**Hand-over after the visit to a flat-glass workshop**

They cut, edge and pack heavy panes. Two people now carry each pane between upright racks and flat benches, and backs are suffering. They want a column-mounted pneumatic manipulator arm that one person can guide. Other glass shops have the same need, so plan for 60 a year.

**Load**
- Panes up to 250 kg, and down to 1.5 × 0.9 m. Hold them by one face only, with a grip factor of 2 when upright (dry glass, friction 0.5).
- Turn a pane from upright to flat under power, and freely round the vertical.

**Working area**
- Pane's turning axis 2.4 m from the column centre at an 0.8 m bench, and at least 2.0 m at any height.
- 1.3 m of lift and 300° round the column.
- No more than 100 N of hand force over that lift. The handles must take a 300 N shove at one end.

**Site**
- 5 m clear height. People walk underneath, so the arm must clear 2 m except where it comes down to the pane.
- 700 mm square of floor, on a 250 mm concrete slab that is level within 5 mm per metre.
- 700 kg at most without glass, because of their fork truck.
- Dry hall with glass dust. Dry air at 7 to 8 bar through a 12 mm hose. No electricity at the machine.

**Safety**
- If the air fails, arm and pane stay put, and the pane can then be brought down.
- Letting go takes both hands (ISO 13851), and works only once the pane is standing on something.
- If a pane is lost, the arm must not leap up.

**Money**
Works cost about €11,000.

We build handling equipment, with our own cutting, machining, welding, painting and assembly. Regular suppliers cover castings, forgings, profiles, mouldings, springs, heat treatment, plating and pneumatics.

## Design

**What 250 kg does at full stretch**

The glass weighs 2,452 N. With the arm stretched and the pane upright, it hangs 2,984 mm from the column axis: 7.3 kNm. I estimate 5.2 kNm more from the arm, so the column sees about 12.5 kNm. At the elbow the figure is about 5.6 kNm. These two moments size most of the steel.

**Lifting without dragging**

A carriage on the column would lift straight. With rollers 0.6 m apart, 12.5 kNm puts 21 kN on each level. At a rolling resistance of 0.01 that drags by about 400 N, four times the permitted hand force. A single swinging link would tip the tool as it rises.

I choose a parallelogram: two 1,180 mm links, with pivots 195 mm apart, keep the elbow upright. Swinging from 29° down to 52° up gives 1180 × (sin 52° + sin 29°) = 1,502 mm. A 1,270 mm forearm turns on a vertical elbow axis and drops 935 mm to the wrist, so the links stay overhead.

The upper link works hardest at the top, where the links are only 195 × cos 52° = 120 mm apart. About 6.3 kNm at the links' outer pivots, 150 mm short of the elbow axis, then pulls it with 52 kN. A 159 × 4 mm tube sees 27 MPa. Each end has two sealed 30 × 62 × 25 mm spherical roller bearings at 26 kN each, against a static rating of about 60 kN. The same bearing serves all ten link and cylinder seats, and needs no greasing in glass dust.

**Two pistons in one barrel**

The lift cylinder acts on a lever of about 130 mm. The glass asks 2,452 × 1180 / 130 = 22.3 kN. I estimate the empty arm at 22.4 kN, so 44.7 kN in all.

One 220 mm piston at 0.67 MPa gives 25.5 kN. A single piston that could do it needs a 292 mm bore, and its barrel would run into the lower link's bars. A longer lever would hang the barrel about 100 mm lower, where it strikes the slew stop with the arm down. So two 220 mm pistons work in tandem, with a bulkhead between them and a hollow rod feeding the second chamber. Their 74,770 mm² give about 49.3 kN on 7.5 bar mains, after losses.

The cylinder's pivot sits 2 mm ahead of the link's pivot and 130 mm below it. The balance then stays within ±0.7% up to 40°, about 30 N at the hand. At 52° it is 3% out, or 150 N.

**Column and slewing**

A 273 × 6.35 mm tube sees 12.5 kNm / 347,000 mm³ = 36 MPa. Stiffness decides here: its top leans 2.6 mrad, which makes the load drift with about 13 N. A 219 mm tube would double that. The 600 mm base takes four M16 resin anchors on a 510 mm square, 160 mm deep, with at most about 12 kN of pull each.

The head turns on two 30218 taper roller bearings with shoulders 101 mm apart. That bounds their load at 124 kN, against a static rating above 200 kN. Air rises through a rotary union, and one stop post leaves 350° of slew.

**Elbow, forearm and wrist**

The elbow spindle is 42CrMo4, 75 mm outside and 40 mm inside for the hoses: 5.6 kNm / 38,100 mm³ = 147 MPa. It is shrunk into the forearm's hub, so this steel is never welded. Its two 32015 bearings have shoulders 182 mm apart and carry at most 31 kN.

The 101.6 × 4 mm forearm tube would see 194 MPa at the hub. Cheeks and straps stiffen its first half metre, and beyond them the tube carries about 125 MPa.

Two dogs under the elbow's brake shelf meet a rubber bumper and end the fold at 85° to either side. With the arm raised, the elbow axis is 966 mm from the column's, and a fold of 150° would bring the wrist within 649 mm, so the tool would strike the column. At 85° the wrist stays 1,661 mm away. Halfway through a tilt the handlebar reaches 990 mm from the wrist axis, which leaves 1661 − 990 − 137 = 534 mm for a person. At bench height the pane's axis then works from 1,986 mm outward.

Hoses through the wrist would wind up. The wrist housing is therefore also the air joint: five O-rings part four ring channels, and the pane turns without end. The glass puts 2,452 × 0.294 = 0.72 kNm on bearings whose shoulders are 110 mm apart, or 6.6 kN each.

**Three parking brakes from one part list**

On a floor out by 5 mm per metre, plus the column's lean, slew needs 95 Nm to stand still and the elbow 43 Nm. Springs apply the brakes with 2,300 N and air lifts them. At a friction of 0.4 they hold about 360 Nm at the slew (two linings), 115 Nm at the elbow and 69 Nm at the wrist. One cylinder, shoe and lining for all three axes helps the cost.

**Holding and tilting the glass**

Four 250 mm cups rated at 2,900 N hold an upright pane with 4 × 2900 × 0.5 / 2452 = 2.4. They span 1,330 × 800 mm. Each has 25 mm of sprung travel.

A standard 100 × 300 cylinder tilts the cup beam through a crank. Upright is the hard end. The glass asks 2452 × 0.284 = 696 Nm and the beam something under 100 Nm, while 5,000 N on a 171 mm lever gives 855 Nm. A stay swings the handle arm clear as the pane goes flat. Inside the desk's rear wall a 6 mm plate takes the 300 N shove to the arm.

**When air or glass is lost**

One run line lifts the brakes and opens the blocking valve at the lift cylinder. If it loses pressure, everything stands. Check valves hold the tilt and, with two vacuum reserves, the grip on the pane. An 8-litre tank keeps air for bringing it down. A hose-burst valve sits in the cylinder's port.

Loaded pressure is fed only while there is vacuum, so a lost pane shuts off the extra feed. The air already in the cylinder would still throw the arm up, so an oil damper on the links, still to be sized, must run free at lifting speed and lock on any faster rise. The cups blow off only with both buttons held and the lift cylinder back near its empty pressure. Buffers on an M16 class 10.9 rod end the travel. They see up to 70 kN, and the rod yields at 141 kN.

**Making 60 a year**

Castings for head and elbow would need patterns that 60 machines pay back slowly. I weld laser-cut S355 plate and tube, and bore the head's bearing seats in line afterwards. That asks for flat outlines, access for the torch and 3 mm spacers in the links' forks, faced to the gap as measured. Laser-cut edges within reach would cut hands and hoses, so they are broken by 0.5 mm before painting or plating. The 30 mm pivot pins and the spindles are turned 42CrMo4. The lift cylinder's barrel, covers and pistons, the wrist housing and the mast plates are aluminium to save mass. Valves, cups, brake and tilt cylinders, bearings and the certified tank are bought.

**Hoses, assembly and service**

Four tool lines run along the lower link, up through the elbow spindle and inside the forearm to the wrist.

Anchor the column, lay the hose inside it and bolt on the slew hub, then the head with brake, cabinet and tank. Pin in the lift cylinder and links, fit the travel stop, then pin on the elbow. Lower in the forearm, and bolt on wrist and mast. Pin on the cup beam, tilt cylinder and handle arm. Lay the other hoses and close the lids last. A bleed screw empties the lift cylinder for service.

**Check against the brief**

- 250 kg: lift met by calculation at 7.5 bar, 49.3 kN against 44.7 kN. The tilt has only 7% in hand there over a guessed beam, so it isn't shown. At 7 bar the lift has about 2% in hand over an estimated arm, which proves nothing, and the tilt gives (5,000 − 0.05 × 7,360) × 0.171 = 792 Nm against up to 796 Nm, so it may stall near upright: missed there. An air-driven booster before the tank, its size and place still to be worked out, must hold 8 bar, which gives the lift 53.0 kN and the tilt (5,000 + 0.05 × 7,360) × 0.171 = 918 Nm against 796 Nm.
- Smallest pane and grip factor: met, 1,330 × 800 mm and 2.4.
- Upright to flat: 90°; with a full load not shown at 7.5 bar and missed at 7 bar, where the tilt may stall, until the booster is in. Free turning: met, endless.
- Reach: met, 2,690 mm at bench height and 2,236 mm at the top.
- Lift and slew: met, 1,502 mm and 350°.
- Hand force: missed by calculation with a full load, to be tested. The 0.8 kN that I allow for seal friction is 800 × 130 / 1180 = 88 N at the hand, on top of the 30 N: about 118 N. A sprung lift lever at the desk must shift the lift pressure by 800 / 74,770 = 0.011 MPa to take up this friction. In the last few centimetres, beyond the required 1.3 m, the balance error alone exceeds 100 N.
- 300 N on the handles: met at the desk plate, 300 × 240 / 360 = 200 MPa against a yield of 355 MPa; the whole handle is to be tested.
- Clear height and headway: met, 4.24 m raised and 2.24 m under the links.
- Floor: met for size and slope, 600 mm square and brakes above the drift torque. The hold of the anchors, 160 mm deep, must be checked against their 12 kN once the buyer gives the concrete's grade.
- Glass dust: pivots are sealed and the lift rod has bellows, but the wrist's lower bearing lies behind an open 2 mm gap, and the upper one below the forearm's open hose hole. Missed there until a shaft seal and a hose grommet are added.
- Mass: estimated at 595 kg against 700 kg, without damper and booster, to be weighed with them.
- Air supply, no electricity: no electricity is used; on air, the tilt is missed at 7 bar and needs the booster, as above.
- Air failure and release: provided for, to be tested. Lost pane: missed until the damper is in.
- Works cost: not costed; to be worked out against €11,000 before release. Welded plate, shared brakes and bearings, and the standard tilt cylinder serve it.

Weak spots:
- One vacuum circuit alone holds an upright 250 kg pane with only 1.18, so it is no full reserve above about 150 kg. The factor of 2 is asked of all four cups together; if one circuit weakens, the whistle blows and the pane must be set down at once.
- A pane that reaches more than 1 m from the wrist axis takes from the room that the elbow's stops leave at the column. Nobody may stand between such a pane and the column. With the arm raised, a pane that reaches more than 1661 − 137 = 1,524 mm can still strike the column. This hazard stays open: the buyer must name the longest pane, and the elbow's stops must be moved in to suit it.
- The handlebar rides with the tool, down to about 0.4 m, where the operator has to stoop. A second, higher handle is still to be designed.
- The head's floor plate still needs a closer stress check round the post. It carries 12.5 kNm overhead, so this comes before release, with a thicker plate if needed.
Damper, booster, lift lever, wrist seal, hose grommet and higher handle are not in the model that follows. They, the check of the floor plate, the costing and the buyer's answers hold up its release.

design.py (build123d, millimetres) builds the pieces and their assembly, and ends with product, the parts list, where each made piece names the folder of its shop programs. Its other words: bodies: what moves as one, the first standing still; joins: how the copies of a body hold; joints: a tree, each at 0 in the pose drawn; flexible: thin and springy; stops: copies that meet at the end of a range; loops: pins that close a linkage; springs: their two ends; order: each copy with the way it comes from, and how far; show: about six seconds of the product at work; stands: false if it is held, hung or bolted down; mounted: what a wall, door or bench holds; hosted: borne by the machine named in part_of; bends: pressed aside as the other moves; yearly: how many are made in a year; spec: the ratings, loads, sizes and flows of such a product; drives: what moves each axis; tools: tool points with their payload; harnesses: wires and cables with their ends, holds and runs, cut to length. Part 1 of 5:

FILE: design.py
"""Column-mounted pneumatic manipulator for glass, 250 kg: slew, parallelogram lift, elbow, wrist and a tilting four-cup tool."""

from collections import namedtuple
from math import asin, atan2, cos, degrees, dist, radians, sin, sqrt, tan

from build123d import *


X, Y, Z, NX, NY, NZ = (1, 0, 0), (0, 1, 0), (0, 0, 1), (-1, 0, 0), (0, -1, 0), (0, 0, -1)
UP, DOWN = (Align.CENTER, Align.CENTER, Align.MIN), (Align.CENTER, Align.CENTER, Align.MAX)

SLEW, LIFT, ELBOW, WRIST, TILT = 97, -4.7, 41, 48, 3
LIFT_LOW, LIFT_HIGH, ELBOW_SWING, TILT_FLAT = -29, 52, 85, 90

# Column; heights from the floor
BASE_W, BASE_T, ANCHOR_PITCH = 600, 20, 510
COLUMN_D, COLUMN_WALL, COLUMN_TOP, INLET_Z = 273, 6.35, 2114, 2060
GUSSET_T, GUSSET_TOP, GUSSET_REACH = 10, 300, 325
NECK_D, NECK_H = 219.1, 178  # reducer DN250 x DN200, EN 10253
FLANGE_D, FLANGE_T, FLANGE_PCD = 295, 20, 260
FLANGE_Z = COLUMN_TOP + NECK_H
HUB_Z, HUB_D, HUB_H = FLANGE_Z + FLANGE_T, 194, 182
SLEW_SEATS = (35, 136)  # bearing shoulders above the hub's foot
RING_D, RING_T, RING_PCD, RING_SEAT = 244, 15, 224, 190
DISC_Z, DISC_D, DISC_T = 2467, 430, 8
STOP_R, STOP_AT, STOP_D, STOP_L = 260, 113, 25, 135  # the disc bolts on in six places, to suit the site
STOP_EAR_D, STOP_EAR_TIP, STOP_EAR_W = 36, 60, 110  # the post's seat on the ear, and the widths of its tip and root
STOP_CORE_D, STOP_COLLAR_D, STOP_COLLAR_T, STOP_FILLET = 20, 30, 5, 2  # the post in the sleeve
STOP_PILOT_D, STOP_PILOT_L, STOP_STUD_L, STOP_TIP, STOP_FLATS, STOP_FLATS_L = 17, 4, 25, 7, 16, 12
STOP_SLEEVE_L = STOP_L - STOP_COLLAR_T - STOP_FILLET
UNION_STAY_Z = 2250

# Brakes: one spring-applied cylinder, shoe and lining for all three axes; screws and rod to ISO 21287, bore 80
CAN_W, CAN_D, CAN_H, CAN_SCREWS, CAN_ROD, CAN_PORT_Z = 92, 86, 56, 72, 4, 10
SHELF_T, SHELF_GAP, SHOE_D, LINING_T, PAD_GAP = 12, 20, 30, 3, 1
SHOE_H = SHELF_T + SHELF_GAP - CAN_ROD - LINING_T - PAD_GAP
SLEW_BRAKE_R, ELBOW_BRAKE_R, WRIST_BRAKE_R = 200, 125, 75
JAW_T, JAW_GAP, JAW_THROAT, JAW_BRIDGE = 20, 0.5, STOP_R + STOP_EAR_D / 2 + 4, 28  # the throat clears the stop's ear
JAW_STEP, JAW_STEP_R = 4, 230  # behind the lining the jaw passes under the stop post's collar
CALIPER_BUSHES, BUSH_D, BUSH_L, STUD_D, CALIPER_EYE_D, CALIPER_EYE_L, CALIPER_FLOAT = ((-115, 105), (-115, -105)), 56, 30, 25, 64, 32, 2

# Head: x from the slew axis along the arm
FLOOR_Z, FLOOR_T, FLOOR_BACK, HEAD_TOP, POST_PCD = 2522, 25, -150, 3210, 140
HEAD_W, HEAD_BACK, HEAD_DEPTH, HEAD_T, HEAD_BEND, ROOF_T, SIDE_T = 270, -145, 190, 8, 15, 8, 20
HEAD_RIB_T = 12
HEAD_H = HEAD_TOP - ROOF_T - FLOOR_Z - FLOOR_T
HEAD_MID = FLOOR_Z + FLOOR_T + HEAD_H / 2
PIVOT_X, PIVOT_Z, LINK_GAP, YOKE_RISE = 90, 2858, 195, 115
RAM_PIVOT = (2, -130)  # from the lower link's pivot; its lead evens the balance over the stroke
HEAD_PIVOTS = [(PIVOT_X + x, z) for x, z in ((0, LINK_GAP), (0, 0), RAM_PIVOT)]
YOKE_Z, TIE_Z, ROOF_HOLE_X = PIVOT_Z + LINK_GAP + YOKE_RISE, (2712, 3165), -90
PIN_D, SEAT_D, PIVOT_B, SEAT_LEAD, SPACER_T, END_T = 30, 62, 25, 0.5, 3, 8
KEEPER_D, KEEPER_T, KEEPER_PCD = 86, 7, 75
FLANK_X, FLANK_Z, FLANK_T, FLANK_SCREWS = (-121, -46), (2765, 3200), 1.5, ((-75, 2785), (-75, 3130))
CABINET_W, CABINET_H, CABINET_DEPTH, CABINET_Z, CABINET_T, LID_DEPTH, LID_T = 260, 385, 122, 2966, 2, 20, 1.5
TANK_D, TANK_Z, TANK_L, TANK_END, TANK_X, STRAP_T, STRAP_Z = 159, 2758, 375, 62, -228, 6, (2810, 3060)
TANK_Y, STRAP_SCREWS = -(HEAD_W / 2 + STRAP_T + TANK_D / 2), (-60, -90)

# Links: x from their pivots on the head
LINK_L, UPPER_D, UPPER_WALL, UPPER_END, BOSS_D = 1180, 159, 4, 32, 50
BAR_H, BAR_T, BAR_GAP, BAR_END_D = 85, 20, 224, 96
BAR_Y, TIE_MOUNTS, MOUNT_H = (BAR_GAP + BAR_T) / 2, (215, 590, 975), 8
CROSS_W, CROSS_X, CROSS_Z = 60, (775, 1065), -12
LUG, LUG_T, LUG_GAP = (970, -90), 15, 43
SWIVEL, SWIVEL_W, SWIVEL_L, SWIVEL_LUG_T = (305, 122), 36, 56, 10
YOKE_L, YOKE_T, YOKE_LEG, STOP_ROD_L, TRUNNION_D, TRUNNION_L = 168, 25, 28, 340, 20, 28
YOKE_Y = HEAD_W / 2 - 0.5
BUFFER_D, BUFFER_T, BUFFER_WASHER_T = 50, 14, 6

# Lift cylinder: from its pivot along the rod; two pistons in tandem
BORE, BARREL_D, BARREL_L, STROKE, ROD_D = 220, 232, 460, 176, 40
COVER_W, COVER_T, SPIGOT, TIE_PITCH, NOSE_D, NOSE_H = 220, 30, 12, 184, 60, 20
MOUNT_X, MOUNT_T, EAR_T, PISTON_T, BULKHEAD_T, CLIP_T = 128, 12, 12, 27, 22, 3.2
SEAL_Z, BAND_Z = 3, 14
BARREL_X = MOUNT_X + MOUNT_T + COVER_T
BULKHEAD_X = BARREL_X + (BARREL_L - BULKHEAD_T) / 2
FRONT_X = BARREL_X + BARREL_L + COVER_T

# Elbow: from its lower pivot
ELBOW_X, ELBOW_GAP, ELBOW_TOP, ELBOW_FOOT, ELBOW_D, WEB_T = 150, 178, 287, 45, 130, 10
ELBOW_SEATS = (70, 252)  # bearing shoulders
ELBOW_DISC_D, ELBOW_DISC_PCD = 300, 156
DOG_R, DOG_AT, DOG_L, DOG_T, DOG_H, BUMPER_T, STOP_LUG_L, STOP_LUG_T, STOP_TENON = 83, 65, 40, 16, 18, 15, 30, 12, 6  # the dogs stand 65 degrees to either side of the brake
ELBOW_TIE = (10, 45)
FINGER_R, FINGER_Z, FINGER_L = 205, 228, 72

# Forearm
FORE_Z, FORE_L, FORE_DROP, FORE_BEND, FORE_D, FORE_WALL = 375, 1270, 935, 750, 101.6, 4
CHEEK_T, FORE_STRAP_T, SPINDLE_Z, FORE_HUB_TOP, HOSE_EXIT = 5, 8, 28, 444, 110
ROOT_T, HUB_SEAT_D, HUB_SEAT_L, HUB_ROOM, HOSE_RISE, HUB_CAP_T, SPINDLE_BORE, HOSE_BUSH_Z = 10, 76, 90, 84, 22, 3, 40, 328

# Wrist and mast: from the face of the forearm's flange, x toward the cups
WRIST_D, WRIST_H, WRIST_FLANGE_D, WRIST_FLANGE_T, WRIST_PCD = 102, 150, 150, 12, 132
WRIST_SEATS, WRIST_SEALS, LAND_D, CHANNEL_D = (-130, -20), (-120, -98, -76, -54, -32), 44, 41
CHANNELS = ((-43, 195), (-65, 125), (-87, 55), (-109, -15))  # supply, lift pilot, run line, set-down signal: height of ring channel, bearing of gallery
PORTS_AT, OUTLET_Z, WRIST_BODY_D, WRIST_DISC_D, WRIST_DISC_T, WRIST_DISC_PCD = 25, -172, 56, 180, 6, 88
MAST_Z, MAST_GAP, MAST_T, MAST_FRONT, MAST_TOP_T, MAST_RIM, TOOL_PCD = -300, 134, 8, 75, 20, 6, 96
MAST_SCREWS, MAST_SPACERS = (40, -40, -140), ((10, -539), (10, -869), (-276, -1320))
MAST_DOWELS, MAST_DOWEL_L, PRONG_W, PRONG_END = (20, -120), 24, 18, -154
MAST_SLOT_L, MAST_SLOT_W = 12, 10.05  # for the rear dowel
MAST_BLANKS = [(x, z) for x in (44, -4) for z in (-424, -450)] + [(4, -588 - 34 * k) for k in range(3)]  # screws in the spare holes for valves
PILLARS, MAST_TIES = ((58, -54), (-58, -54)), [(26, z) for z in (-460, -650, -900)]
GRILLE_Z, GRILLE_H, GRILLE_T, GRILLE_SCREWS, GRILLE_INSET, SLOT_PITCH = -711, 778, 1.5, (-360, 360), 25, 105
BOX_X, BOX_Z, BOX_W, BOX_H, BOX_DEPTH, BOX_T, BRACKET_T, BOX_LID = -100, -148, 180, 225, 170, 2, 8, 32

# Tilt and handle
TILT_PIVOT, CYLINDER_PIVOT, HANDLE_PIVOT = (10, -1236), (-100, -385), (-208, -445)
CRANK_PIN, CRANK_STAY, CRANK_GAP, CRANK_T = (-180, -116), (-236, -32), 35, 10  # 90 degrees take the whole stroke
TILT_E, TILT_HINGE, TILT_BODY, TILT_WH, TILT_STROKE = 112, 41, 438, 51, 300  # ISO 15552, bore 100
ARM_W, ARM_LEAN, ARM_KNEE, ARM_UPPER, ARM_LOWER, ARM_STAY = 60, 24.5, 19, 434, 560, (58, -374)
DESK_W, DESK_L, DESK_H, DESK_T, DESK_DROP, BAR_D, HANDLEBAR_L, GRIP_L = 230, 140, 70, 2, 455, 22, 540, 120

# Cup beam: from the middle of the cups' faces, x toward the glass
CUP_CENTRE, CUP_D, CUP_Y, CUP_Z, CUP_BACK, CUP_TRAVEL = (284, -50), 250, 540, 275, -32, 25
BEAM_W, BEAM_H, BEAM_X, BEAM_GAP, BACK_T, BEAM_COVER_T, BEAM_CORNER, EDGE_T = 740, 400, -112, 70, 6, 2, (120, 145), 10
BEAM_BACK = BEAM_X - BEAM_GAP / 2
RAIL_W, RAIL_H, RAIL_START, RAIL_BOLTS, RAIL_END_T = 50, 90, -360, (-300, -40, 210), 8
CARRIER_W, CARRIER_T, CARRIER_L, CARRIER_Y, LIP = 90, 45, 660, 470, 5  # profile 45 x 90, slot 10
BLOCK_W, BLOCK_T, BLOCK_L, LEVER_OFFSET, CARRIER_CAP_T, CAP_LEDGE = 36, 45, 75, 33, 5, 20
RESERVE_W, RESERVE_L, RESERVE_Z, RESERVE_END_T, EJECTOR_Y, PORT_PAD_T = 60, 400, 120, 8, -140, 6
RIB_W, RIB_Y, RIB_CAP_T, DOWEL_Z = 50, 125, 3, 10

# Threads (diameter, pitch); pipe threads to ISO 228
PITCH = {4: 0.7, 5: 0.8, 6: 1, 8: 1.25, 10: 1.5, 12: 1.75, 14: 2, 16: 2, 20: 1.5, 24: 2, 30: 2}
G18, G14, G38, G12 = (9.73, 0.907), (13.16, 1.337), (16.66, 1.337), (20.96, 1.814)
CLINCH_D, SHIELD_T, NUT_M16 = 5.4, 0.3, 14.8  # hole for a self-clinching nut M4; sheet of a Nilos ring; a nut's height
HEX = {6: 10, 8: 13, 10: 16, 12: 18, 16: 24, 20: 30, 24: 36}
# Taper roller bearings to ISO 355 (bore, outside, width, outer ring's width); rod ends to ISO 12240-4 (bore, ball's width, head, reach)
B30218, B32015, B32009, B32008 = (90, 160, 32.5, 26), (75, 115, 25, 19), (45, 75, 20, 15.5), (40, 68, 19, 14.5)
KMK18, KMK15, KMK8 = (90, 2, 120, 18), (75, 2, 98, 14), (40, 1.5, 58, 11)  # their nuts (thread, pitch, outside, height)
M7, P7 = -0.01, -0.04  # seats of the pivot bearings and of the taper roller bearings
EYE30, EYE20, EYE10 = (30, 37, 70, 110), (20, 25, 50, 77), (10, 14, 28, 43)


# ---------------------------------------------------------------- Frames

def on(x=0, y=0, z=0, up=Z, along=None):
    """A place whose z points along up and whose x points along along."""
    return Plane((x, y, z), x_dir=along or (Y if abs(up[0]) > 0.99 else X if abs(up[0]) < 1e-9 else Z), z_dir=up).location


def upright(y, t, x=0, z=0):
    """A plate drawn in x and z, t thick, with its middle at y."""
    return on(x, y + t / 2, z, NY)


def pair(gap, t):
    return [upright(s * (gap + t) / 2, t) for s in (1, -1)]


def outward(x, y, z):
    """The two places at +y and -y, each facing out."""
    return [on(x, y, z, Y), on(x, -y, z, NY)]


def polar(r, angle):
    return r * cos(radians(angle)), r * sin(radians(angle))


def circle_of(count, pcd, start=0, about=(0, 0)):
    return [(about[0] + x, about[1] + y) for x, y in (polar(pcd / 2, start + 360 * k / count) for k in range(count))]


def square_of(w, h):
    return [(a * w / 2, b * h / 2) for a in (1, -1) for b in (1, -1)]


def swung(point, angle, about=(0, 0)):
    c, s = polar(1, angle)
    return about[0] + point[0] * c - point[1] * s, about[1] + point[0] * s + point[1] * c


def aimed(a, b):
    """A frame at a (x, z) whose x points to b."""
    return Pos(a[0], 0, a[1]) * Rot(0, -degrees(atan2(b[1] - a[1], b[0] - a[0])), 0)


def lift_length(angle):
    return dist(RAM_PIVOT, swung(LUG, angle))


def stop_length(angle):
    return dist((0, YOKE_RISE), swung(SWIVEL, angle))


def tilt_length(angle):
    return dist(CYLINDER_PIVOT, swung(CRANK_PIN, -angle, TILT_PIVOT))


LIFT_OUT = lift_length(LIFT) - (lift_length(LIFT_LOW) + lift_length(LIFT_HIGH) - STROKE) / 2
PISTON_X = (BARREL_X + SPIGOT + LIFT_OUT, BULKHEAD_X + BULKHEAD_T + 4 + LIFT_OUT)
TILT_OUT = tilt_length(TILT) - (tilt_length(0) + tilt_length(TILT_FLAT) - TILT_STROKE) / 2
TILT_SHOULDER = TILT_HINGE + TILT_BODY + TILT_WH + TILT_OUT
STAY_FOOT, STAY_HEAD = swung(CRANK_STAY, -TILT, TILT_PIVOT), swung(ARM_STAY, -ARM_LEAN, HANDLE_PIVOT)
STAY_L, EYE_SPACER = dist(STAY_FOOT, STAY_HEAD), 5
STAY_Y = CRANK_GAP / 2 + CRANK_T + EYE_SPACER + EYE10[1] / 2

GROUND = Location()
HEAD = Rot(0, 0, SLEW)
LOWER = HEAD * Pos(PIVOT_X, 0, PIVOT_Z) * Rot(0, -LIFT, 0)
UPPER = Pos(0, 0, LINK_GAP) * LOWER
RAM = HEAD * Pos(PIVOT_X, 0, PIVOT_Z) * aimed(RAM_PIVOT, swung(LUG, LIFT))
YOKE = HEAD * Pos(PIVOT_X, 0, PIVOT_Z + LINK_GAP) * aimed((0, YOKE_RISE), swung(SWIVEL, LIFT))
KNUCKLE = LOWER * Pos(LINK_L, 0, 0) * Rot(0, LIFT, 0)
ELBOW_AXIS = KNUCKLE * Pos(ELBOW_X, 0, 0)
FORE = ELBOW_AXIS * Rot(0, 0, ELBOW)
CUFF = FORE * Pos(FORE_L, 0, FORE_Z - FORE_DROP)
TOOL = CUFF * Rot(0, 0, WRIST)
CRANK = TOOL * Pos(TILT_PIVOT[0], 0, TILT_PIVOT[1]) * Rot(0, TILT, 0)
BEAM = CRANK * Pos(CUP_CENTRE[0], 0, CUP_CENTRE[1])
TILTER = TOOL * aimed(CYLINDER_PIVOT, swung(CRANK_PIN, -TILT, TILT_PIVOT))
HANDLE = TOOL * Pos(HANDLE_PIVOT[0], 0, HANDLE_PIVOT[1]) * Rot(0, ARM_LEAN, 0)
KNEE = Pos(0, 0, -ARM_UPPER) * Rot(0, -ARM_KNEE, 0)
CONSOLE = HANDLE * KNEE * Pos(-(ARM_W + DESK_L) / 2, 0, -DESK_DROP)
STRUT = TOOL * Pos(0, STAY_Y, 0) * aimed(STAY_FOOT, STAY_HEAD)
PANEL = HEAD * on(HEAD_BACK, 0, CABINET_Z, NX, NY)
LOGIC = TOOL * on(BOX_X, 0, BOX_Z, NX, NY)


# ---------------------------------------------------------------- Features

# kind: drilled, tapped, reamed or bored. A blind hole ends in the drill's point.
Bore = namedtuple("Bore", "kind at along d depth blind pitch sink", defaults=(False, 0, 0))
# outside, inside: (diameter, length) from z = 0 up; grooves: (root diameter, z, width); ramps: the grooves that a seal must pass, whose lips are sloped;
# threads: (diameter, pitch, from, to); fillets: (diameter, z, radius) at the root of an outer shoulder
Turned = namedtuple("Turned", "outside inside grooves threads edge ramps fillets", defaults=((), (), (), 0.5, (), ()))
RAMP_DEPTH, RAMP_L = 0.8, 1.5
# Outer sizes of a sheet whose flanges stand up from z = 0 on the sides named, as bearings in degrees
Tray = namedtuple("Tray", "width height depth t radius sides", defaults=((0, 180, 90, 270),))
Port = namedtuple("Port", "at out tube")


def drilled(points, z, d, depth, along=NZ, blind=False, sink=0):
    """Holes at points (x, y) on height z, or at points (x, y, z) if z is None."""
    return [Bore("drilled", p if z is None else (*p, z), along, d, depth, blind, 0, sink) for p in points]


def tapped(points, z, size, depth, along=NZ, blind=False):
    d, pitch = size if isinstance(size, tuple) else (size, PITCH[size])
    return [h._replace(kind="tapped", pitch=pitch) for h in drilled(points, z, d, depth, along, blind)]


def fitted(points, z, d, depth, along=NZ, kind="reamed", blind=False, sink=0):
    """Holes that hold a fit. A bored one has its lead-in at both ends."""
    return [h._replace(kind=kind) for h in drilled(points, z, d, depth, along, blind, sink)]


def tapped_ends(length, size, depth):
    return tapped([(0, 0)], length, size, depth, blind=True) + tapped([(0, 0)], 0, size, depth, Z, True)


def tommy_hole(shaft, z, d=8):
    """For the bar with which a round piece is screwed tight."""
    return drilled([(shaft / 2, 0)], z, d, shaft, NX)


def core_of(hole):
    """Diameter and depth of the drill under a hole."""
    return (round(hole.d - hole.pitch + 1e-6, 1) if hole.pitch else hole.d), hole.depth + 3 * hole.pitch * hole.blind


def drill(holes):
    for hole in holes:
        core, depth = core_of(hole)
        with Locations(Plane(hole.at, z_dir=hole.along)):
            Cylinder(hole.d / 2, hole.depth, align=UP, mode=Mode.SUBTRACT)
            if hole.sink:
                Cone(hole.sink / 2, 0, hole.sink / 2, align=UP, mode=Mode.SUBTRACT)
            if hole.kind == "bored":
                with Locations((0, 0, hole.depth)):
                    Cone(0, hole.sink / 2, hole.sink / 2, align=DOWN, mode=Mode.SUBTRACT)
            if hole.blind:
                Cylinder(core / 2, depth, align=UP, mode=Mode.SUBTRACT)
                with Locations((0, 0, depth)):
                    Cone(core / 2, 0, 0.3 * core, align=UP, mode=Mode.SUBTRACT)


def length_of(spec):
    return sum(length for _, length in spec.outside)


def contour(steps, edge, side):
    """(r, z) along stepped diameters, with every standing corner chamfered. side: 1 outside, -1 inside."""
    points, z = [], 0
    for k, (d, length) in enumerate(steps):
        low, high = (edge if j in (-1, len(steps)) else min(edge, max(side * (d - steps[j][0]) / 2, 0)) for j in (k - 1, k + 1))
        points += [(d / 2 - side * low, z), (d / 2, z + low), (d / 2, z + length - high), (d / 2 - side * high, z + length)]
        z += length
    return [p for k, p in enumerate(points) if k == 0 or dist(p, points[k - 1]) > 1e-6]


def half_section(spec):
    """The sketch that is revolved into a turned piece."""
    inside = contour(spec.inside, spec.edge, -1) if spec.inside else [(0, 0), (0, length_of(spec))]
    with BuildSketch(Plane.XZ) as sketch:
        Polygon(*contour(spec.outside, spec.edge, 1), *inside[::-1], align=None)
        for d, z, radius in spec.fillets:
            fillet(sketch.vertices().sort_by_distance((d / 2, z, 0))[0], radius)
        for root, z, width in spec.grooves:
            with Locations((root / 2, z)):
                Rectangle(root / 2, width, align=(Align.MAX if is_inner(spec, root, z + width / 2) else Align.MIN, Align.MIN), mode=Mode.SUBTRACT)
        for root, z, width in spec.ramps:
            lip, foot = (d / 2 for d in ramp_of(spec, root, z + width / 2))
            add(outline((lip, z - RAMP_L), (foot, z), (foot, z + width), (lip, z + width + RAMP_L)), mode=Mode.SUBTRACT)
    return sketch.sketch


def ramp_of(spec, root, z):
    """The diameters between which a groove's lips are sloped."""
    lip = diameter_at(spec.inside if is_inner(spec, root, z) else spec.outside, z)
    return lip, lip + 2 * RAMP_DEPTH * (1 if root > lip else -1)


def diameter_at(steps, z):
    for d, length in steps:
        if (z := z - length) < 0:
            return d
    return 0


def is_inner(spec, root, z):
    return root - diameter_at(spec.inside, z) < diameter_at(spec.outside, z) - root


def outline(*corners, plane=Plane.XY):
    """A sketch through corners (x, y) or (x, y, radius)."""
    if sum(a[0] * b[1] - a[1] * b[0] for a, b in zip(corners, corners[1:] + corners[:1])) < 0:
        corners = corners[::-1]
    with BuildSketch(plane) as sketch:
        Polygon(*[c[:2] for c in corners], align=None)
        for corner in corners:
            if len(corner) > 2:
                fillet(sketch.vertices().sort_by_distance((*corner[:2], 0))[0], corner[2])
    return sketch.sketch


def symmetric(*corners):
    """An outline from its corners on the +y side."""
    return outline(*corners, *[(c[0], -c[1], *c[2:]) for c in corners[::-1] if c[1]])


def ring(d, bore=0, plane=Plane.XY):
    with BuildSketch(plane) as sketch:
        Circle(d / 2)
        if bore:
            Circle(bore / 2, mode=Mode.SUBTRACT)
    return sketch.sketch


def oblong(w, h, r, wall=0, at=(0, 0, 0)):
    with BuildSketch(Plane(at)) as sketch:
        RectangleRounded(w, h, r)
        if wall:
            RectangleRounded(w - 2 * wall, h - 2 * wall, r - wall, mode=Mode.SUBTRACT)
    return sketch.sketch


def hexagon(flats, z=0):
    with BuildSketch(Plane.XY.offset(z)) as sketch:
        RegularPolygon(flats / sqrt(3), 6)
    return sketch.sketch


def flatted(d):
    with BuildSketch() as sketch:
        Circle(d / 2)
        with Locations((-d / 4, 0)):
            Rectangle(d, d, mode=Mode.INTERSECT)
    return sketch.sketch


def spin(*corners):
    """Revolves an outline of (r, z) corners."""
    revolve(outline(*corners, plane=Plane.XZ), Axis.Z)


def boss(at, way, d, length, mode=Mode.ADD):
    with Locations(Plane(at, z_dir=way)):
        Cylinder(d / 2, length, align=UP, mode=mode)


def pierce(points, d, t):
    """Laser-cut round holes."""
    with Locations(*points):
        Cylinder(d / 2, t, align=UP, mode=Mode.SUBTRACT)


def flange_of(tray, side):
    """How far a flange's outer face stands from the middle, and its length."""
    out, length = (tray.width / 2, tray.height) if side % 180 == 0 else (tray.height / 2, tray.width)
    return out, length - (2 * (tray.radius + tray.t) + 1) * (len(tray.sides) == 4)


def fold(tray):
    bend = tray.radius + tray.t
    x1, y1, x0, y0 = (flange_of(tray, side)[0] - bend * (side in tray.sides) for side in (0, 90, 180, 270))
    extrude(outline((-x0, -y0), (x1, -y0), (x1, y1), (-x0, y1)), tray.t)
    for side in tray.sides:
        out, length = flange_of(tray, side)
        section = outline((out - 2 * bend, 0), (out, 0, bend), (out, tray.depth), (out - tray.t, tray.depth), (out - tray.t, tray.t, tray.radius),
                          (out - 2 * bend, tray.t), plane=Plane(Rot(0, 0, side) * Plane.XZ.location))
        extrude(section, length / 2, both=True)


def sockets(ports):
    """Push-in tube connections."""
    for port in ports.values():
        inward = -Vector(port.out)
        boss(port.at, inward, port.tube + 6, 14)
        boss(port.at, inward, port.tube / 2, 12, Mode.SUBTRACT)


# ---------------------------------------------------------------- Column


def make_base_plate():
    with BuildPart() as part:
        extrude(oblong(BASE_W, BASE_W, 20), BASE_T)
        pierce(square_of(ANCHOR_PITCH, ANCHOR_PITCH), 20, BASE_T)
        pierce([(0, 0)], 200, BASE_T)  # vent and drain
    return part.part


COLUMN_TUBE_HOLES = tapped([(COLUMN_D / 2, 0)], INLET_Z - BASE_T, G12, COLUMN_WALL + 1, NX)


def make_column_tube():
    with BuildPart() as part:
        extrude(ring(COLUMN_D, COLUMN_D - 2 * COLUMN_WALL), COLUMN_TOP - BASE_T)
        drill(COLUMN_TUBE_HOLES)
    return part.part


def make_gusset():
    with BuildPart() as part:
        r = COLUMN_D / 2
        extrude(outline((r, 110), (195, BASE_T), (GUSSET_REACH, BASE_T), (r + 40, GUSSET_TOP, 10), (r, GUSSET_TOP)), GUSSET_T)
    return part.part


FLANGE_BOLTS = circle_of(6, FLANGE_PCD, 30)
COLUMN_FLANGE_HOLES = HUB_FLANGE_HOLES = drilled(FLANGE_BOLTS, FLANGE_T, 17.5, FLANGE_T)


def make_column_flange():
    with BuildPart() as part:
        extrude(ring(FLANGE_D, 200), FLANGE_T)
        drill(COLUMN_FLANGE_HOLES)
    return part.part


def make_union_stay():
    # Keeps the rotary union's body from turning
    with BuildPart() as part:
        extrude(ring(NECK_D - 2 * COLUMN_WALL - 0.2), 6)
        Box(60, NECK_D, 6, align=UP, mode=Mode.INTERSECT)
        extrude(oblong(32, 32, 2), 6, mode=Mode.SUBTRACT)
    return part.part


# ---------------------------------------------------------------- Slew


def make_hub_flange():
    with BuildPart() as part:
        extrude(ring(FLANGE_D, 184.4), FLANGE_T)
        drill(HUB_FLANGE_HOLES)
    return part.part


RING_Z = DISC_Z - RING_T - HUB_Z
SLEW_HUB = Turned([(184, FLANGE_T), (HUB_D, RING_Z - FLANGE_T), (RING_SEAT, HUB_H - RING_Z)],
                  [(B30218[1] + P7, SLEW_SEATS[0]), (148, SLEW_SEATS[1] - SLEW_SEATS[0]), (B30218[1] + P7, HUB_H - SLEW_SEATS[1])], edge=1)


def make_slew_hub():
    with BuildPart() as part:
        revolve(half_section(SLEW_HUB), Axis.Z)
    return part.part


DISC_BOLTS = circle_of(6, RING_PCD, STOP_AT)
DISC_RING_HOLES = drilled(DISC_BOLTS, RING_T, 9, RING_T)


def make_disc_ring():
    with BuildPart() as part:
        extrude(ring(RING_D, RING_SEAT + 0.4), RING_T)
        drill(DISC_RING_HOLES)
    return part.part


SLEW_DISC_HOLES = fitted([polar(STOP_R, STOP_AT)], 0, STOP_PILOT_D, DISC_T, Z, sink=STOP_PILOT_D + 1)


def make_slew_disc():
    with BuildPart() as part:
        extrude(ring(DISC_D, RING_SEAT + 0.6), DISC_T)
        extrude(Rot(0, 0, STOP_AT) * symmetric((DISC_D / 2 - 10, STOP_EAR_W / 2), (STOP_R + STOP_EAR_D / 2, STOP_EAR_TIP / 2, 16)), DISC_T)  # ear for the stop
        pierce(DISC_BOLTS, 9, DISC_T)
        drill(SLEW_DISC_HOLES)
    return part.part


STOP_SEAT = STOP_TIP + STOP_L
STOP_POST = Turned([(STOP_CORE_D, STOP_SEAT - STOP_COLLAR_T), (STOP_COLLAR_D, STOP_COLLAR_T), (STOP_PILOT_D - 0.08, STOP_PILOT_L), (16, STOP_STUD_L - STOP_PILOT_L)],
                   grooves=[(13, STOP_SEAT + STOP_PILOT_L, DISC_T - STOP_PILOT_L)], threads=[(16, 2, STOP_SEAT + DISC_T, STOP_SEAT + STOP_STUD_L)],
                   fillets=[(STOP_CORE_D, STOP_SEAT - STOP_COLLAR_T, STOP_FILLET)])


def make_stop_post():
    # Its nut draws the collar against the underside of the disc's ear; the pilot takes the shear
    with BuildPart() as part:
        revolve(half_section(STOP_POST), Axis.Z)
        with GridLocations(0, STOP_FLATS + STOP_CORE_D, 1, 2):  # flats for a spanner
            Box(STOP_CORE_D, STOP_CORE_D, STOP_FLATS_L, align=UP, mode=Mode.SUBTRACT)
    return part.part


POST_Z, POST_COLLAR = HUB_Z - 18, HUB_Z + SLEW_SEATS[1] + B30218[2]
POST_SCREWS = circle_of(8, POST_PCD, 22.5)
SLEW_POST = Turned([(B30218[0], POST_COLLAR - POST_Z), (120, FLOOR_Z - 24 - POST_COLLAR), (174, 24), (60, FLOOR_T)], grooves=[(87, 19, 5)], threads=[(90, 2, 0, 19)], edge=1)
POST_L = length_of(SLEW_POST)
SLEW_POST_HOLES = (tapped(POST_SCREWS, FLOOR_Z - POST_Z, 16, 24) + tapped_ends(POST_L, G38, 14)
                   + drilled([(0, 0)], POST_L, 14, POST_L / 2 + 1, blind=True) + drilled([(0, 0)], 0, 14, POST_L / 2 + 1, Z, True))


def make_slew_post():
    with BuildPart() as part:
        revolve(half_section(SLEW_POST), Axis.Z)
        drill(SLEW_POST_HOLES)
    return part.part


# ---------------------------------------------------------------- Brakes


def can_holes(x, y=0):
    """The cylinder's four screws, and the hole that guides its shoe."""
    return tapped([(x + dx, y + dy) for dx, dy in square_of(CAN_SCREWS, CAN_SCREWS)], SHELF_T, 8, SHELF_T) + drilled([(x, y)], SHELF_T, SHOE_D + 0.5, SHELF_T)


# The slew caliper hangs in two rubber bushes. It floats on them, so that both linings bear: 360 N m.
# They are also the stop's buffer: the laden arm at 10 degrees a second pushes the jaw 9 mm aside, with 7 kN.
SLEW_SHELF_Z = DISC_Z + DISC_T + SHELF_GAP
CALIPER_SHELF_HOLES = can_holes(-SLEW_BRAKE_R)


def make_caliper_shelf():
    with BuildPart() as part:
        x, y = CALIPER_BUSHES[0]
        extrude(symmetric((x - 10, 40, 30), (x + 15, y - 20), (x - 20, y + 20), (-215, 50, 60), (-JAW_THROAT - JAW_BRIDGE - 8, 32, 15)), SHELF_T)
        pierce(CALIPER_BUSHES, CALIPER_EYE_D, SHELF_T)
        drill(CALIPER_SHELF_HOLES)
    return part.part


def make_caliper_jaw():
    with BuildPart() as part:
        back, seat = -JAW_THROAT - JAW_BRIDGE, -SHELF_GAP - DISC_T - LINING_T - JAW_GAP
        extrude(outline((-JAW_THROAT, 0), (back, 0), (back, -64, 30), (-182, -52, 8), (-182, seat),
                        (-JAW_STEP_R, seat), (-JAW_STEP_R - JAW_STEP, seat - JAW_STEP, 3), (-JAW_THROAT, seat - JAW_STEP, 3)), JAW_T)
    return part.part


def make_caliper_eye():
    with BuildPart() as part:
        extrude(ring(CALIPER_EYE_D, BUSH_D), CALIPER_EYE_L)
    return part.part


CALIPER_STUD = Turned([(CALIPER_EYE_D, 4), (STUD_D, CALIPER_EYE_L + 2 * CALIPER_FLOAT)])
CALIPER_STUD_HOLES = tapped([(0, 0)], length_of(CALIPER_STUD), 16, 24, blind=True)


def make_caliper_stud():
    with BuildPart() as part:
        revolve(half_section(CALIPER_STUD), Axis.Z)
        drill(CALIPER_STUD_HOLES)
    return part.part


BRAKE_SHOE = Turned([(SHOE_D, SHOE_H), (12, 16)], grooves=[(9.4, SHOE_H, 3.5)], threads=[(12, 1.75, SHOE_H + 3.5, SHOE_H + 16)])


def make_brake_shoe():
    with BuildPart() as part:
        revolve(half_section(BRAKE_SHOE), Axis.Z)
    return part.part


# ---------------------------------------------------------------- Head

HEAD_FLOOR_HOLES = drilled([*POST_SCREWS, *CALIPER_BUSHES], FLOOR_T, 17.5, FLOOR_T)


def make_head_floor():
    with BuildPart() as part:
        extrude(symmetric((FLOOR_BACK, 143, 15), (60, 143, 15), (95, 60, 15)), FLOOR_T)
        pierce([(0, 0)], 60.5, FLOOR_T)
        drill(HEAD_FLOOR_HOLES)
    return part.part


# In the cabinet: x to the right seen from behind, y up, z toward the lid
CABINET_SCREWS, TRAIN_Y, WINDOW = square_of(170, 340), 20, (-20, -95)
TRAIN = {"Filter regulator": 65, "Branch block": 15, "Lift relay": -40}
TRAIN_SCREWS = [(x, TRAIN_Y + dy) for x in TRAIN.values() for dy in (24, -24)]
HEAD_CHANNEL = Tray(HEAD_W, HEAD_H, HEAD_DEPTH, HEAD_T, HEAD_BEND, (0, 180))
HEAD_CHANNEL_HOLES = (tapped([(-x, y + CABINET_Z - HEAD_MID) for x, y in CABINET_SCREWS + TRAIN_SCREWS], 0, 6, HEAD_T, Z)
                      + tapped([(-HEAD_W / 2, z - HEAD_MID, x - HEAD_BACK) for x in STRAP_SCREWS for z in STRAP_Z], None, 8, HEAD_T, X)
                      + tapped([(HEAD_W / 2, z - HEAD_MID, x - HEAD_BACK) for x, z in FLANK_SCREWS], None, 6, HEAD_T, NX))


def make_head_channel():
    with BuildPart() as part:
        fold(HEAD_CHANNEL)
        extrude(oblong(120, 90, 20, at=(-WINDOW[0], WINDOW[1] + CABINET_Z - HEAD_MID, 0)), HEAD_T, mode=Mode.SUBTRACT)
        for z in TIE_Z:
            boss((-HEAD_W / 2, z - HEAD_MID, -HEAD_BACK), X, 18, HEAD_W, Mode.SUBTRACT)
        drill(HEAD_CHANNEL_HOLES)
    return part.part


def make_head_rib():
    # Leads the thrust in the channel's front edges toward the post
    with BuildPart() as part:
        y = HEAD_W / 2 - HEAD_T
        extrude(outline((y, 0), (y, 140), (y - 8, 140), (y - 45, 20), (y - 45, 0)), HEAD_RIB_T)
    return part.part


def make_head_roof():
    with BuildPart() as part:
        extrude(symmetric((HEAD_BACK, HEAD_W / 2, HEAD_BEND + HEAD_T), (HEAD_BACK + HEAD_DEPTH, HEAD_W / 2)), ROOF_T)
        pierce([(ROOF_HOLE_X, 0)], 20, ROOF_T)
    return part.part


def make_flank_cover():
    with BuildPart() as part:
        (back, front), (foot, top) = FLANK_X, FLANK_Z
        extrude(outline((back, 0, 3), (front, 0, 3), (front, top - foot, 3), (back, top - foot, 3)), FLANK_T)
        pierce([(x, z - foot) for x, z in FLANK_SCREWS], 6.6, FLANK_T)
    return part.part


def bearing_seat(x, y):
    return fitted([(x, y)], SIDE_T, SEAT_D + M7, SIDE_T, kind="bored", sink=SEAT_D + 2 * SEAT_LEAD) + tapped(circle_of(4, KEEPER_PCD, 45, (x, y)), SIDE_T, 6, SIDE_T)


HEAD_KEEPERS = [p for pivot in HEAD_PIVOTS for p in circle_of(4, KEEPER_PCD, 45, pivot)]
HEAD_SIDE_HOLES = ([h for pivot in HEAD_PIVOTS for h in bearing_seat(*pivot)] + fitted([(PIVOT_X, YOKE_Z - PIVOT_Z)], SIDE_T, TRUNNION_D + 0.1, SIDE_T)
                   + drilled([(0, z - PIVOT_Z) for z in TIE_Z], SIDE_T, 17.5, SIDE_T))


def make_head_side():
    with BuildPart() as part:
        top, foot, front = HEAD_TOP - PIVOT_Z, -178, PIVOT_X + 52
        extrude(outline((-40, top), (-40, foot + 30), (-20, foot), (front, foot, 15), (front, top - 35, 20), (front - 27, top, 20)), SIDE_T)
        drill(HEAD_SIDE_HOLES)
    return part.part


HEAD_TIE = Turned([(30, HEAD_W - 2 * HEAD_T)])
HEAD_TIE_HOLES = tapped_ends(length_of(HEAD_TIE), 16, 24)


def make_head_tie():
    with BuildPart() as part:
        revolve(half_section(HEAD_TIE), Axis.Z)
        drill(HEAD_TIE_HOLES)
    return part.part


CABINET = Tray(CABINET_W, CABINET_H, CABINET_DEPTH, CABINET_T, 2)
TRIM_AT, TEE_AT, FEED_AT = (-CABINET_W / 2, 136, 30), (-30, -CABINET_H / 2, 80), (107, CABINET_H / 2, 32)
LID_NUTS = [(x, CABINET_DEPTH - 10) for x in (90, -90)]
SPARE_PORTS = [(x, -CABINET_H / 2, z) for x, z in ((-95, 35), (-70, 75), (30, 40), (55, 80), (100, 55))]


def make_cabinet():
    with BuildPart() as part:
        fold(CABINET)
        for x, z in LID_NUTS:
            boss((x, -CABINET_H / 2, z), Y, CLINCH_D, CABINET_H, Mode.SUBTRACT)
        extrude(oblong(124, 94, 22, at=(*WINDOW, 0)), CABINET_T, mode=Mode.SUBTRACT)
        pierce(CABINET_SCREWS + TRAIN_SCREWS, 6.6, CABINET_T)
        boss(TRIM_AT, X, 22.4, CABINET_T, Mode.SUBTRACT)
        boss(TEE_AT, Y, 22.4, CABINET_T, Mode.SUBTRACT)
        boss(FEED_AT, NY, 20, CABINET_T, Mode.SUBTRACT)
        for at in SPARE_PORTS:
            boss(at, Y, 18, CABINET_T, Mode.SUBTRACT)
    return part.part


LID_OVER, PLUG_AT, PLATE_AT = 2 * LID_T + 0.4, (102, 0), (20, 122)
CABINET_LID = Tray(CABINET_W + LID_OVER, CABINET_H + LID_OVER, LID_DEPTH, LID_T, 1.5)


def make_cabinet_lid():
    with BuildPart() as part:
        fold(CABINET_LID)
        for x, z in LID_NUTS:
            boss((x, -CABINET_H, CABINET_DEPTH + 3 - z), Y, 4.5, 2 * CABINET_H, Mode.SUBTRACT)
        pierce([(-PLUG_AT[0], PLUG_AT[1])], 18, LID_T)
    return part.part


def make_rating_plate():
    with BuildPart() as part:
        extrude(oblong(175, 75, 4), 1)
    return part.part


# ---------------------------------------------------------------- Pivots


def pin_of(d, span):
    """A pin that is a little shorter than the stack which its end screws clamp."""
    return Turned([(d - 0.03, span - 0.4)], edge=1)


HEAD_PIN = pin_of(PIN_D, HEAD_W + 2 * PIVOT_B)
HEAD_PIN_HOLES = tapped_ends(length_of(HEAD_PIN), 10, 21)


def make_head_pin():
    with BuildPart() as part:
        revolve(half_section(HEAD_PIN), Axis.Z)
        drill(HEAD_PIN_HOLES)
    return part.part


UPPER_ELBOW_PIN = pin_of(PIN_D, ELBOW_GAP + 2 * PIVOT_B)
UPPER_ELBOW_PIN_HOLES = tapped_ends(length_of(UPPER_ELBOW_PIN), 10, 21)


def make_upper_elbow_pin():
    with BuildPart() as part:
        revolve(half_section(UPPER_ELBOW_PIN), Axis.Z)
        drill(UPPER_ELBOW_PIN_HOLES)
    return part.part


LOWER_ELBOW_PIN = pin_of(PIN_D, BAR_GAP + 2 * PIVOT_B)
LOWER_ELBOW_PIN_HOLES = tapped_ends(length_of(LOWER_ELBOW_PIN), 10, 21)


def make_lower_elbow_pin():
    with BuildPart() as part:
        revolve(half_section(LOWER_ELBOW_PIN), Axis.Z)
        drill(LOWER_ELBOW_PIN_HOLES)
    return part.part


LUG_PIN = pin_of(PIN_D, LUG_GAP + 2 * LUG_T)
LUG_PIN_HOLES = tapped_ends(length_of(LUG_PIN), 10, 21)


def make_lug_pin():
    with BuildPart() as part:
        revolve(half_section(LUG_PIN), Axis.Z)
        drill(LUG_PIN_HOLES)
    return part.part


TILT_PIN = pin_of(PIN_D, MAST_GAP + 2 * MAST_T)
TILT_PIN_HOLES = tapped_ends(length_of(TILT_PIN), 10, 21)


def make_tilt_pin():
    with BuildPart() as part:
        revolve(half_section(TILT_PIN), Axis.Z)
        drill(TILT_PIN_HOLES)
    return part.part


MAST_PIN = pin_of(20, MAST_GAP + 2 * MAST_T)
MAST_PIN_HOLES = tapped_ends(length_of(MAST_PIN), 8, 18)


def make_mast_pin():
    with BuildPart() as part:
        revolve(half_section(MAST_PIN), Axis.Z)
        drill(MAST_PIN_HOLES)
    return part.part


ROD_END_PIN = pin_of(20, CRANK_GAP + 2 * CRANK_T)
ROD_END_PIN_HOLES = tapped_ends(length_of(ROD_END_PIN), 8, 18)


def make_rod_end_pin():
    with BuildPart() as part:
        revolve(half_section(ROD_END_PIN), Axis.Z)
        drill(ROD_END_PIN_HOLES)
    return part.part


PIN_CAP = Turned([(39, END_T)], edge=1)
PIN_CAP_HOLES = drilled([(0, 0)], END_T, 10.5, END_T, sink=22.4)


def make_pin_cap():
    with BuildPart() as part:
        revolve(half_section(PIN_CAP), Axis.Z)
        drill(PIN_CAP_HOLES)
    return part.part


def make_pin_washer():
    with BuildPart() as part:
        extrude(ring(28, 8.5), 3)
    return part.part


KEEPER_RING = Turned([(KEEPER_D, KEEPER_T)], [(SEAT_D + 0.2, PIVOT_B - SIDE_T), (56, KEEPER_T - PIVOT_B + SIDE_T)], edge=0.3)  # the bearing's shoulder
KEEPER_RING_HOLES = drilled(circle_of(4, KEEPER_PCD, 45), KEEPER_T, 6.6, KEEPER_T)


def make_keeper_ring():
    with BuildPart() as part:
        revolve(half_section(KEEPER_RING), Axis.Z)
        drill(KEEPER_RING_HOLES)
    return part.part


# Every link enters its welded fork with a spacer's room at each side; the spacers are faced to the gap as measured
BEARING_SPACER = Turned([(39, SPACER_T)], [(30.2, SPACER_T)], edge=0.3)


def make_bearing_spacer():
    with BuildPart() as part:
        revolve(half_section(BEARING_SPACER), Axis.Z)
    return part.part


# ---------------------------------------------------------------- Links

UPPER_TUBE_HOLES = [h for s in (1, -1) for h in drilled([(0, s * UPPER_D / 2), (LINK_L, s * UPPER_D / 2)], 0, BOSS_D + 0.2, 10, (0, -s, 0))]


def make_upper_tube():
    with BuildPart() as part:
        extrude(ring(UPPER_D, UPPER_D - 2 * UPPER_WALL, Plane.YZ.offset(-UPPER_END)), LINK_L + 2 * UPPER_END)
        drill(UPPER_TUBE_HOLES)
    return part.part


def make_tube_cap():
    with BuildPart() as part:
        extrude(ring(UPPER_D - 4, 6), 3)
    return part.part


def boss_of(span):
    """A cross tube that lies between the two spacers of a fork."""
    return Turned([(BOSS_D, span - 2 * SPACER_T)], [(PIN_D + 0.05, span - 2 * SPACER_T)])


HEAD_BOSS, CYLINDER_BOSS, ELBOW_BOSS = boss_of(HEAD_W), boss_of(HEAD_W), boss_of(ELBOW_GAP)


def make_head_boss():
    with BuildPart() as part:
        revolve(half_section(HEAD_BOSS), Axis.Z)
    return part.part


def make_elbow_boss():
    with BuildPart() as part:
        revolve(half_section(ELBOW_BOSS), Axis.Z)
    return part.part

SWIVEL_LUG_HOLES = fitted([SWIVEL], SWIVEL_LUG_T, TRUNNION_D + 0.1, SWIVEL_LUG_T)


def make_swivel_lug():
    with BuildPart() as part:
        foot = sqrt((UPPER_D / 2) ** 2 - (SWIVEL_L / 2 + 1) ** 2)
        extrude(outline((275, foot), (400, foot), (400, 105, 8), (322, 142, 15), (283, 142, 15)), SWIVEL_LUG_T)
        drill(SWIVEL_LUG_HOLES)
    return part.part


def make_rubbing_strip():
    with BuildPart() as part:
        Box(24, 12, 150, align=UP)
    return part.part


BAR_KEEPERS = circle_of(4, KEEPER_PCD, 45, (LINK_L, 0))
LOWER_BAR_HOLES = fitted([(0, 0)], BAR_T, PIN_D, BAR_T) + bearing_seat(LINK_L, 0) + tapped([(x, BAR_H / 2) for x in TIE_MOUNTS], BAR_T / 2, 4, 8, NY, True)


def make_lower_bar():
    with BuildPart() as part:
        with BuildSketch():
            SlotCenterPoint((LINK_L / 2, 0), (0, 0), BAR_H)
            with Locations((LINK_L, 0)):
                Circle(BAR_END_D / 2)
        extrude(amount=BAR_T)
        drill(LOWER_BAR_HOLES)
    return part.part


def make_link_spreader():
    with BuildPart() as part:
        extrude(ring(42, 32), BAR_GAP)
    return part.part


CROSS_TUBE_HOLES = drilled([(0, -CROSS_W / 2)], BAR_GAP / 2, 5, 5, Y)  # vent


def make_cross_tube():
    with BuildPart() as part:
        extrude(oblong(CROSS_W, CROSS_W, 8, 5), BAR_GAP)
        drill(CROSS_TUBE_HOLES)
    return part.part


ROD_LUG_HOLES = fitted([LUG], LUG_T, PIN_D, LUG_T)


def make_rod_lug():
    with BuildPart() as part:
        back, front, foot = CROSS_X[0] + CROSS_W / 2, CROSS_X[1] - CROSS_W / 2, LUG[1] - 38
        extrude(outline((back, 10), (back, -45), (905, -45, 20), (935, foot, 30), (front, foot, 25), (front, 10)), LUG_T)
        drill(ROD_LUG_HOLES)
    return part.part


# The travel stop bears 51 kN at either end: the laden arm without air, or full pressure without a load.
# The laden arm that sinks onto its buffer at 0.3 m/s makes that 70 kN; the rod yields at 141.
STOP_YOKE_HOLES = tapped([(YOKE_L, 0)], YOKE_T / 2, 16, 28, NX, True) + [h for s in (1, -1) for h in fitted([(0, s * YOKE_Y)], YOKE_T / 2, 18, YOKE_LEG, (0, -s, 0))]


def make_stop_yoke():
    with BuildPart() as part:
        inner = YOKE_Y - YOKE_LEG
        extrude(symmetric((YOKE_L, 24, 6), (40, YOKE_Y, 15), (-18, YOKE_Y, 4), (-18, inner, 4), (22, inner, 10), (100, 0, 15)), YOKE_T)
        drill(STOP_YOKE_HOLES)
    return part.part


YOKE_PIN = Turned([(17.95, YOKE_LEG - 0.4), (TRUNNION_D, SIDE_T + 1), (40, 4), (24, 10)])
YOKE_PIN_HOLES = tapped([(0, 0)], 0, 8, 16, Z, True)


def make_yoke_pin():
    with BuildPart() as part:
        revolve(half_section(YOKE_PIN), Axis.Z)
        drill(YOKE_PIN_HOLES)
    return part.part


TRUNNION_SEAT = TRUNNION_L - SWIVEL_LUG_T - 1
SWIVEL_BLOCK_HOLES = fitted([(0, 0)], SWIVEL_L, TRUNNION_D - 0.04, SWIVEL_L) + drilled([(SWIVEL_W / 2, 0)], SWIVEL_L / 2, 16.5, SWIVEL_W, NX)


def make_swivel_block():
    with BuildPart() as part:
        Box(SWIVEL_W, BUFFER_D, SWIVEL_L, align=UP)
        drill(SWIVEL_BLOCK_HOLES)
    return part.part


def make_buffer_washer():
    with BuildPart() as part:
        extrude(ring(BUFFER_D, 16.5), BUFFER_WASHER_T)
    return part.part


# ---------------------------------------------------------------- Lift cylinder

TIE_RODS = square_of(TIE_PITCH, TIE_PITCH)
CYLINDER_MOUNT_HOLES = tapped(TIE_RODS, MOUNT_T, 12, MOUNT_T)


def make_cylinder_mount():
    with BuildPart() as part:
        extrude(oblong(COVER_W, COVER_W, 12), MOUNT_T)
        pierce([(0, 0)], 110, MOUNT_T)
        drill(CYLINDER_MOUNT_HOLES)
    return part.part


def make_cylinder_boss():
    with BuildPart() as part:
        revolve(half_section(CYLINDER_BOSS), Axis.Z)
    return part.part


def make_cylinder_ear():
    with BuildPart() as part:
        extrude(outline((MOUNT_X, -105), (MOUNT_X, 48), (-38, 38, 34), (-38, -38, 30), (70, -105, 20)), EAR_T)
        pierce([(0, 0)], BOSS_D + 0.3, EAR_T)
    return part.part


def cover_outline():
    # A square that bulges where the barrel passes its sides
    with BuildSketch() as sketch:
        RectangleRounded(COVER_W, COVER_W, 12)
        Circle(BARREL_D / 2)
        fillet([v for v in sketch.vertices() if abs(Vector(v).length - BARREL_D / 2) < 0.01 and abs(v.X * v.Y) > 1], 40)
    return sketch.sketch


COVER_GROOVE, PORT_Y, NUT_POCKET = (BORE - 4.9, COVER_T + 4, 4), -80, (56, 22)
REAR_COVER_HOLES = (drilled(TIE_RODS, COVER_T, 13, COVER_T) + tapped([(0, -BARREL_D / 2)], COVER_T / 2, G12, 14, Y, True)
                    + drilled([(0, -BARREL_D / 2)], COVER_T / 2, 16, 44, Y, True) + drilled([(0, PORT_Y)], COVER_T + SPIGOT, 14, 27, blind=True)
                    + tapped([(0, 0)], 0, G18, 9, Z, True) + drilled([(0, 0)], 0, 4, COVER_T + SPIGOT - NUT_POCKET[1], Z))  # the set-down valve's port


def make_rear_cover():
    with BuildPart() as part:
        extrude(cover_outline(), COVER_T)
        boss((0, 0, COVER_T), Z, BORE - 0.1, SPIGOT)
        chamfer(part.edges().group_by(Axis.Z)[-1], 1)
        extrude(ring(BORE, COVER_GROOVE[0], Plane.XY.offset(COVER_GROOVE[1])), COVER_GROOVE[2], mode=Mode.SUBTRACT)
        boss((0, 0, COVER_T + SPIGOT), NZ, *NUT_POCKET, Mode.SUBTRACT)
        drill(REAR_COVER_HOLES)
    return part.part


FRONT_COVER_HOLES = drilled(TIE_RODS, COVER_T, 13, COVER_T) + tapped([(0, PORT_Y)], 0, G14, 12, Z, True) + drilled([(0, PORT_Y)], 0, 10, COVER_T + SPIGOT, Z)


def make_front_cover():
    with BuildPart() as part:
        extrude(cover_outline(), COVER_T)
        boss((0, 0, COVER_T), Z, BORE - 0.1, SPIGOT)
        chamfer(part.edges().group_by(Axis.Z)[-1], 1)
        boss((0, 0, 0), NZ, NOSE_D, NOSE_H)
        Hole(ROD_D / 2 + 2)
        drill(FRONT_COVER_HOLES)
    return part.part


CLIP_Z = [BARREL_L / 2 + s * (BULKHEAD_T / 2 + 1.25) for s in (-1, 1)]
BREATHER_Z = CLIP_Z[0] - 8
CLIP_GROOVES = [(BORE + CLIP_T, z - CLIP_T / 2, CLIP_T) for z in CLIP_Z]  # the rear ring bears the bulkhead, whose seal comes in over the front groove
LIFT_BARREL = Turned([(BARREL_D, BARREL_L)], [(BORE, BARREL_L)], CLIP_GROOVES, edge=1, ramps=CLIP_GROOVES[1:])
LIFT_BARREL_HOLES = tapped([(0, BARREL_D / 2)], BREATHER_Z, G18, 7, NY)  # breather of the first stage


def make_lift_barrel():
    with BuildPart() as part:
        revolve(half_section(LIFT_BARREL), Axis.Z)
        drill(LIFT_BARREL_HOLES)
    return part.part


BULKHEAD = Turned([(BORE - 0.1, BULKHEAD_T)], [(ROD_D + 0.3, BULKHEAD_T)], [(BORE - 4.9, 9, 4), (ROD_D + 10, 7, 8)], edge=1)


def make_bulkhead():
    with BuildPart() as part:
        revolve(half_section(BULKHEAD), Axis.Z)
    return part.part


PISTON = Turned([(BORE - 0.8, PISTON_T)], [(24.1, PISTON_T)], [(BORE - 14, SEAL_Z, 8), (BORE - 4, BAND_Z, 10)], edge=1)  # seal and guide band


def make_piston():
    with BuildPart() as part:
        revolve(half_section(PISTON), Axis.Z)
    return part.part


TANDEM_L, TANDEM_TAIL, TANDEM_NOSE = PISTON_X[1] - PISTON_X[0] - PISTON_T, PISTON_T + 16, PISTON_T + 28
TANDEM_END = TANDEM_TAIL + TANDEM_L + TANDEM_NOSE
TANDEM_X, TANDEM_SEALS = PISTON_X[0] + PISTON_T - TANDEM_TAIL, (TANDEM_TAIL - 12, TANDEM_TAIL + TANDEM_L + 12)
TANDEM_ROD = Turned([(24, TANDEM_TAIL), (ROD_D - 0.05, TANDEM_L), (24, TANDEM_NOSE)],
                    grooves=[(21, 18, 4), (21, TANDEM_END - 34, 4)] + [(20.9, z - 1.4, 2.8) for z in TANDEM_SEALS],
                    threads=[(24, 2, 0, 18), (24, 2, TANDEM_END - 30, TANDEM_END)], edge=1)
TANDEM_ROD_HOLES = (drilled([(0, 0)], 0, 12, TANDEM_END / 2 + 1, Z) + drilled([(0, 0)], TANDEM_END, 12, TANDEM_END / 2 + 1) + tapped([(0, 0)], TANDEM_END, 14, 13, blind=True)
                    + drilled([(ROD_D / 2, 0)], TANDEM_TAIL + TANDEM_L - 6, 7, ROD_D, NX))  # leads the air to the second stage


def make_tandem_rod():
    with BuildPart() as part:
        revolve(half_section(TANDEM_ROD), Axis.Z)
        drill(TANDEM_ROD_HOLES)
    return part.part


ROD_L = lift_length(LIFT) - EYE30[3] - PISTON_X[1] - PISTON_T
PISTON_ROD = Turned([(ROD_D - 0.05, ROD_L), (30, 40)], grooves=[(27, ROD_L, 4)], threads=[(30, 2, ROD_L + 4, ROD_L + 40)], edge=1)
PISTON_ROD_HOLES = tapped([(0, 0)], 0, 24, 32, Z, True) + tommy_hole(ROD_D, ROD_L - 15, 10)


def make_piston_rod():
    with BuildPart() as part:
        revolve(half_section(PISTON_ROD), Axis.Z)
        drill(PISTON_ROD_HOLES)
    return part.part


TIE_ROD_L = FRONT_X + 16 - MOUNT_X


def make_tie_rod():
    with BuildPart() as part:
        Cylinder(6, TIE_ROD_L, align=UP)
    return part.part


# ---------------------------------------------------------------- Elbow

ELBOW_KEEPERS = circle_of(4, KEEPER_PCD, 45, (0, LINK_GAP))
ELBOW_PLATE_HOLES = fitted([(0, 0)], SIDE_T, PIN_D, SIDE_T) + bearing_seat(0, LINK_GAP) + tapped([ELBOW_TIE], SIDE_T, 4, SIDE_T)


def make_elbow_plate():
    with BuildPart() as part:
        extrude(outline((-48, ELBOW_TOP - 4, 8), (-48, -40, 38), (32, -40, 35), (62, ELBOW_FOOT, 15), (138, ELBOW_FOOT, 8), (138, ELBOW_TOP - 4, 4)), SIDE_T)
        drill(ELBOW_PLATE_HOLES)
    return part.part


def make_elbow_spreader():
    with BuildPart() as part:
        extrude(ring(42, 32), ELBOW_GAP)
    return part.part
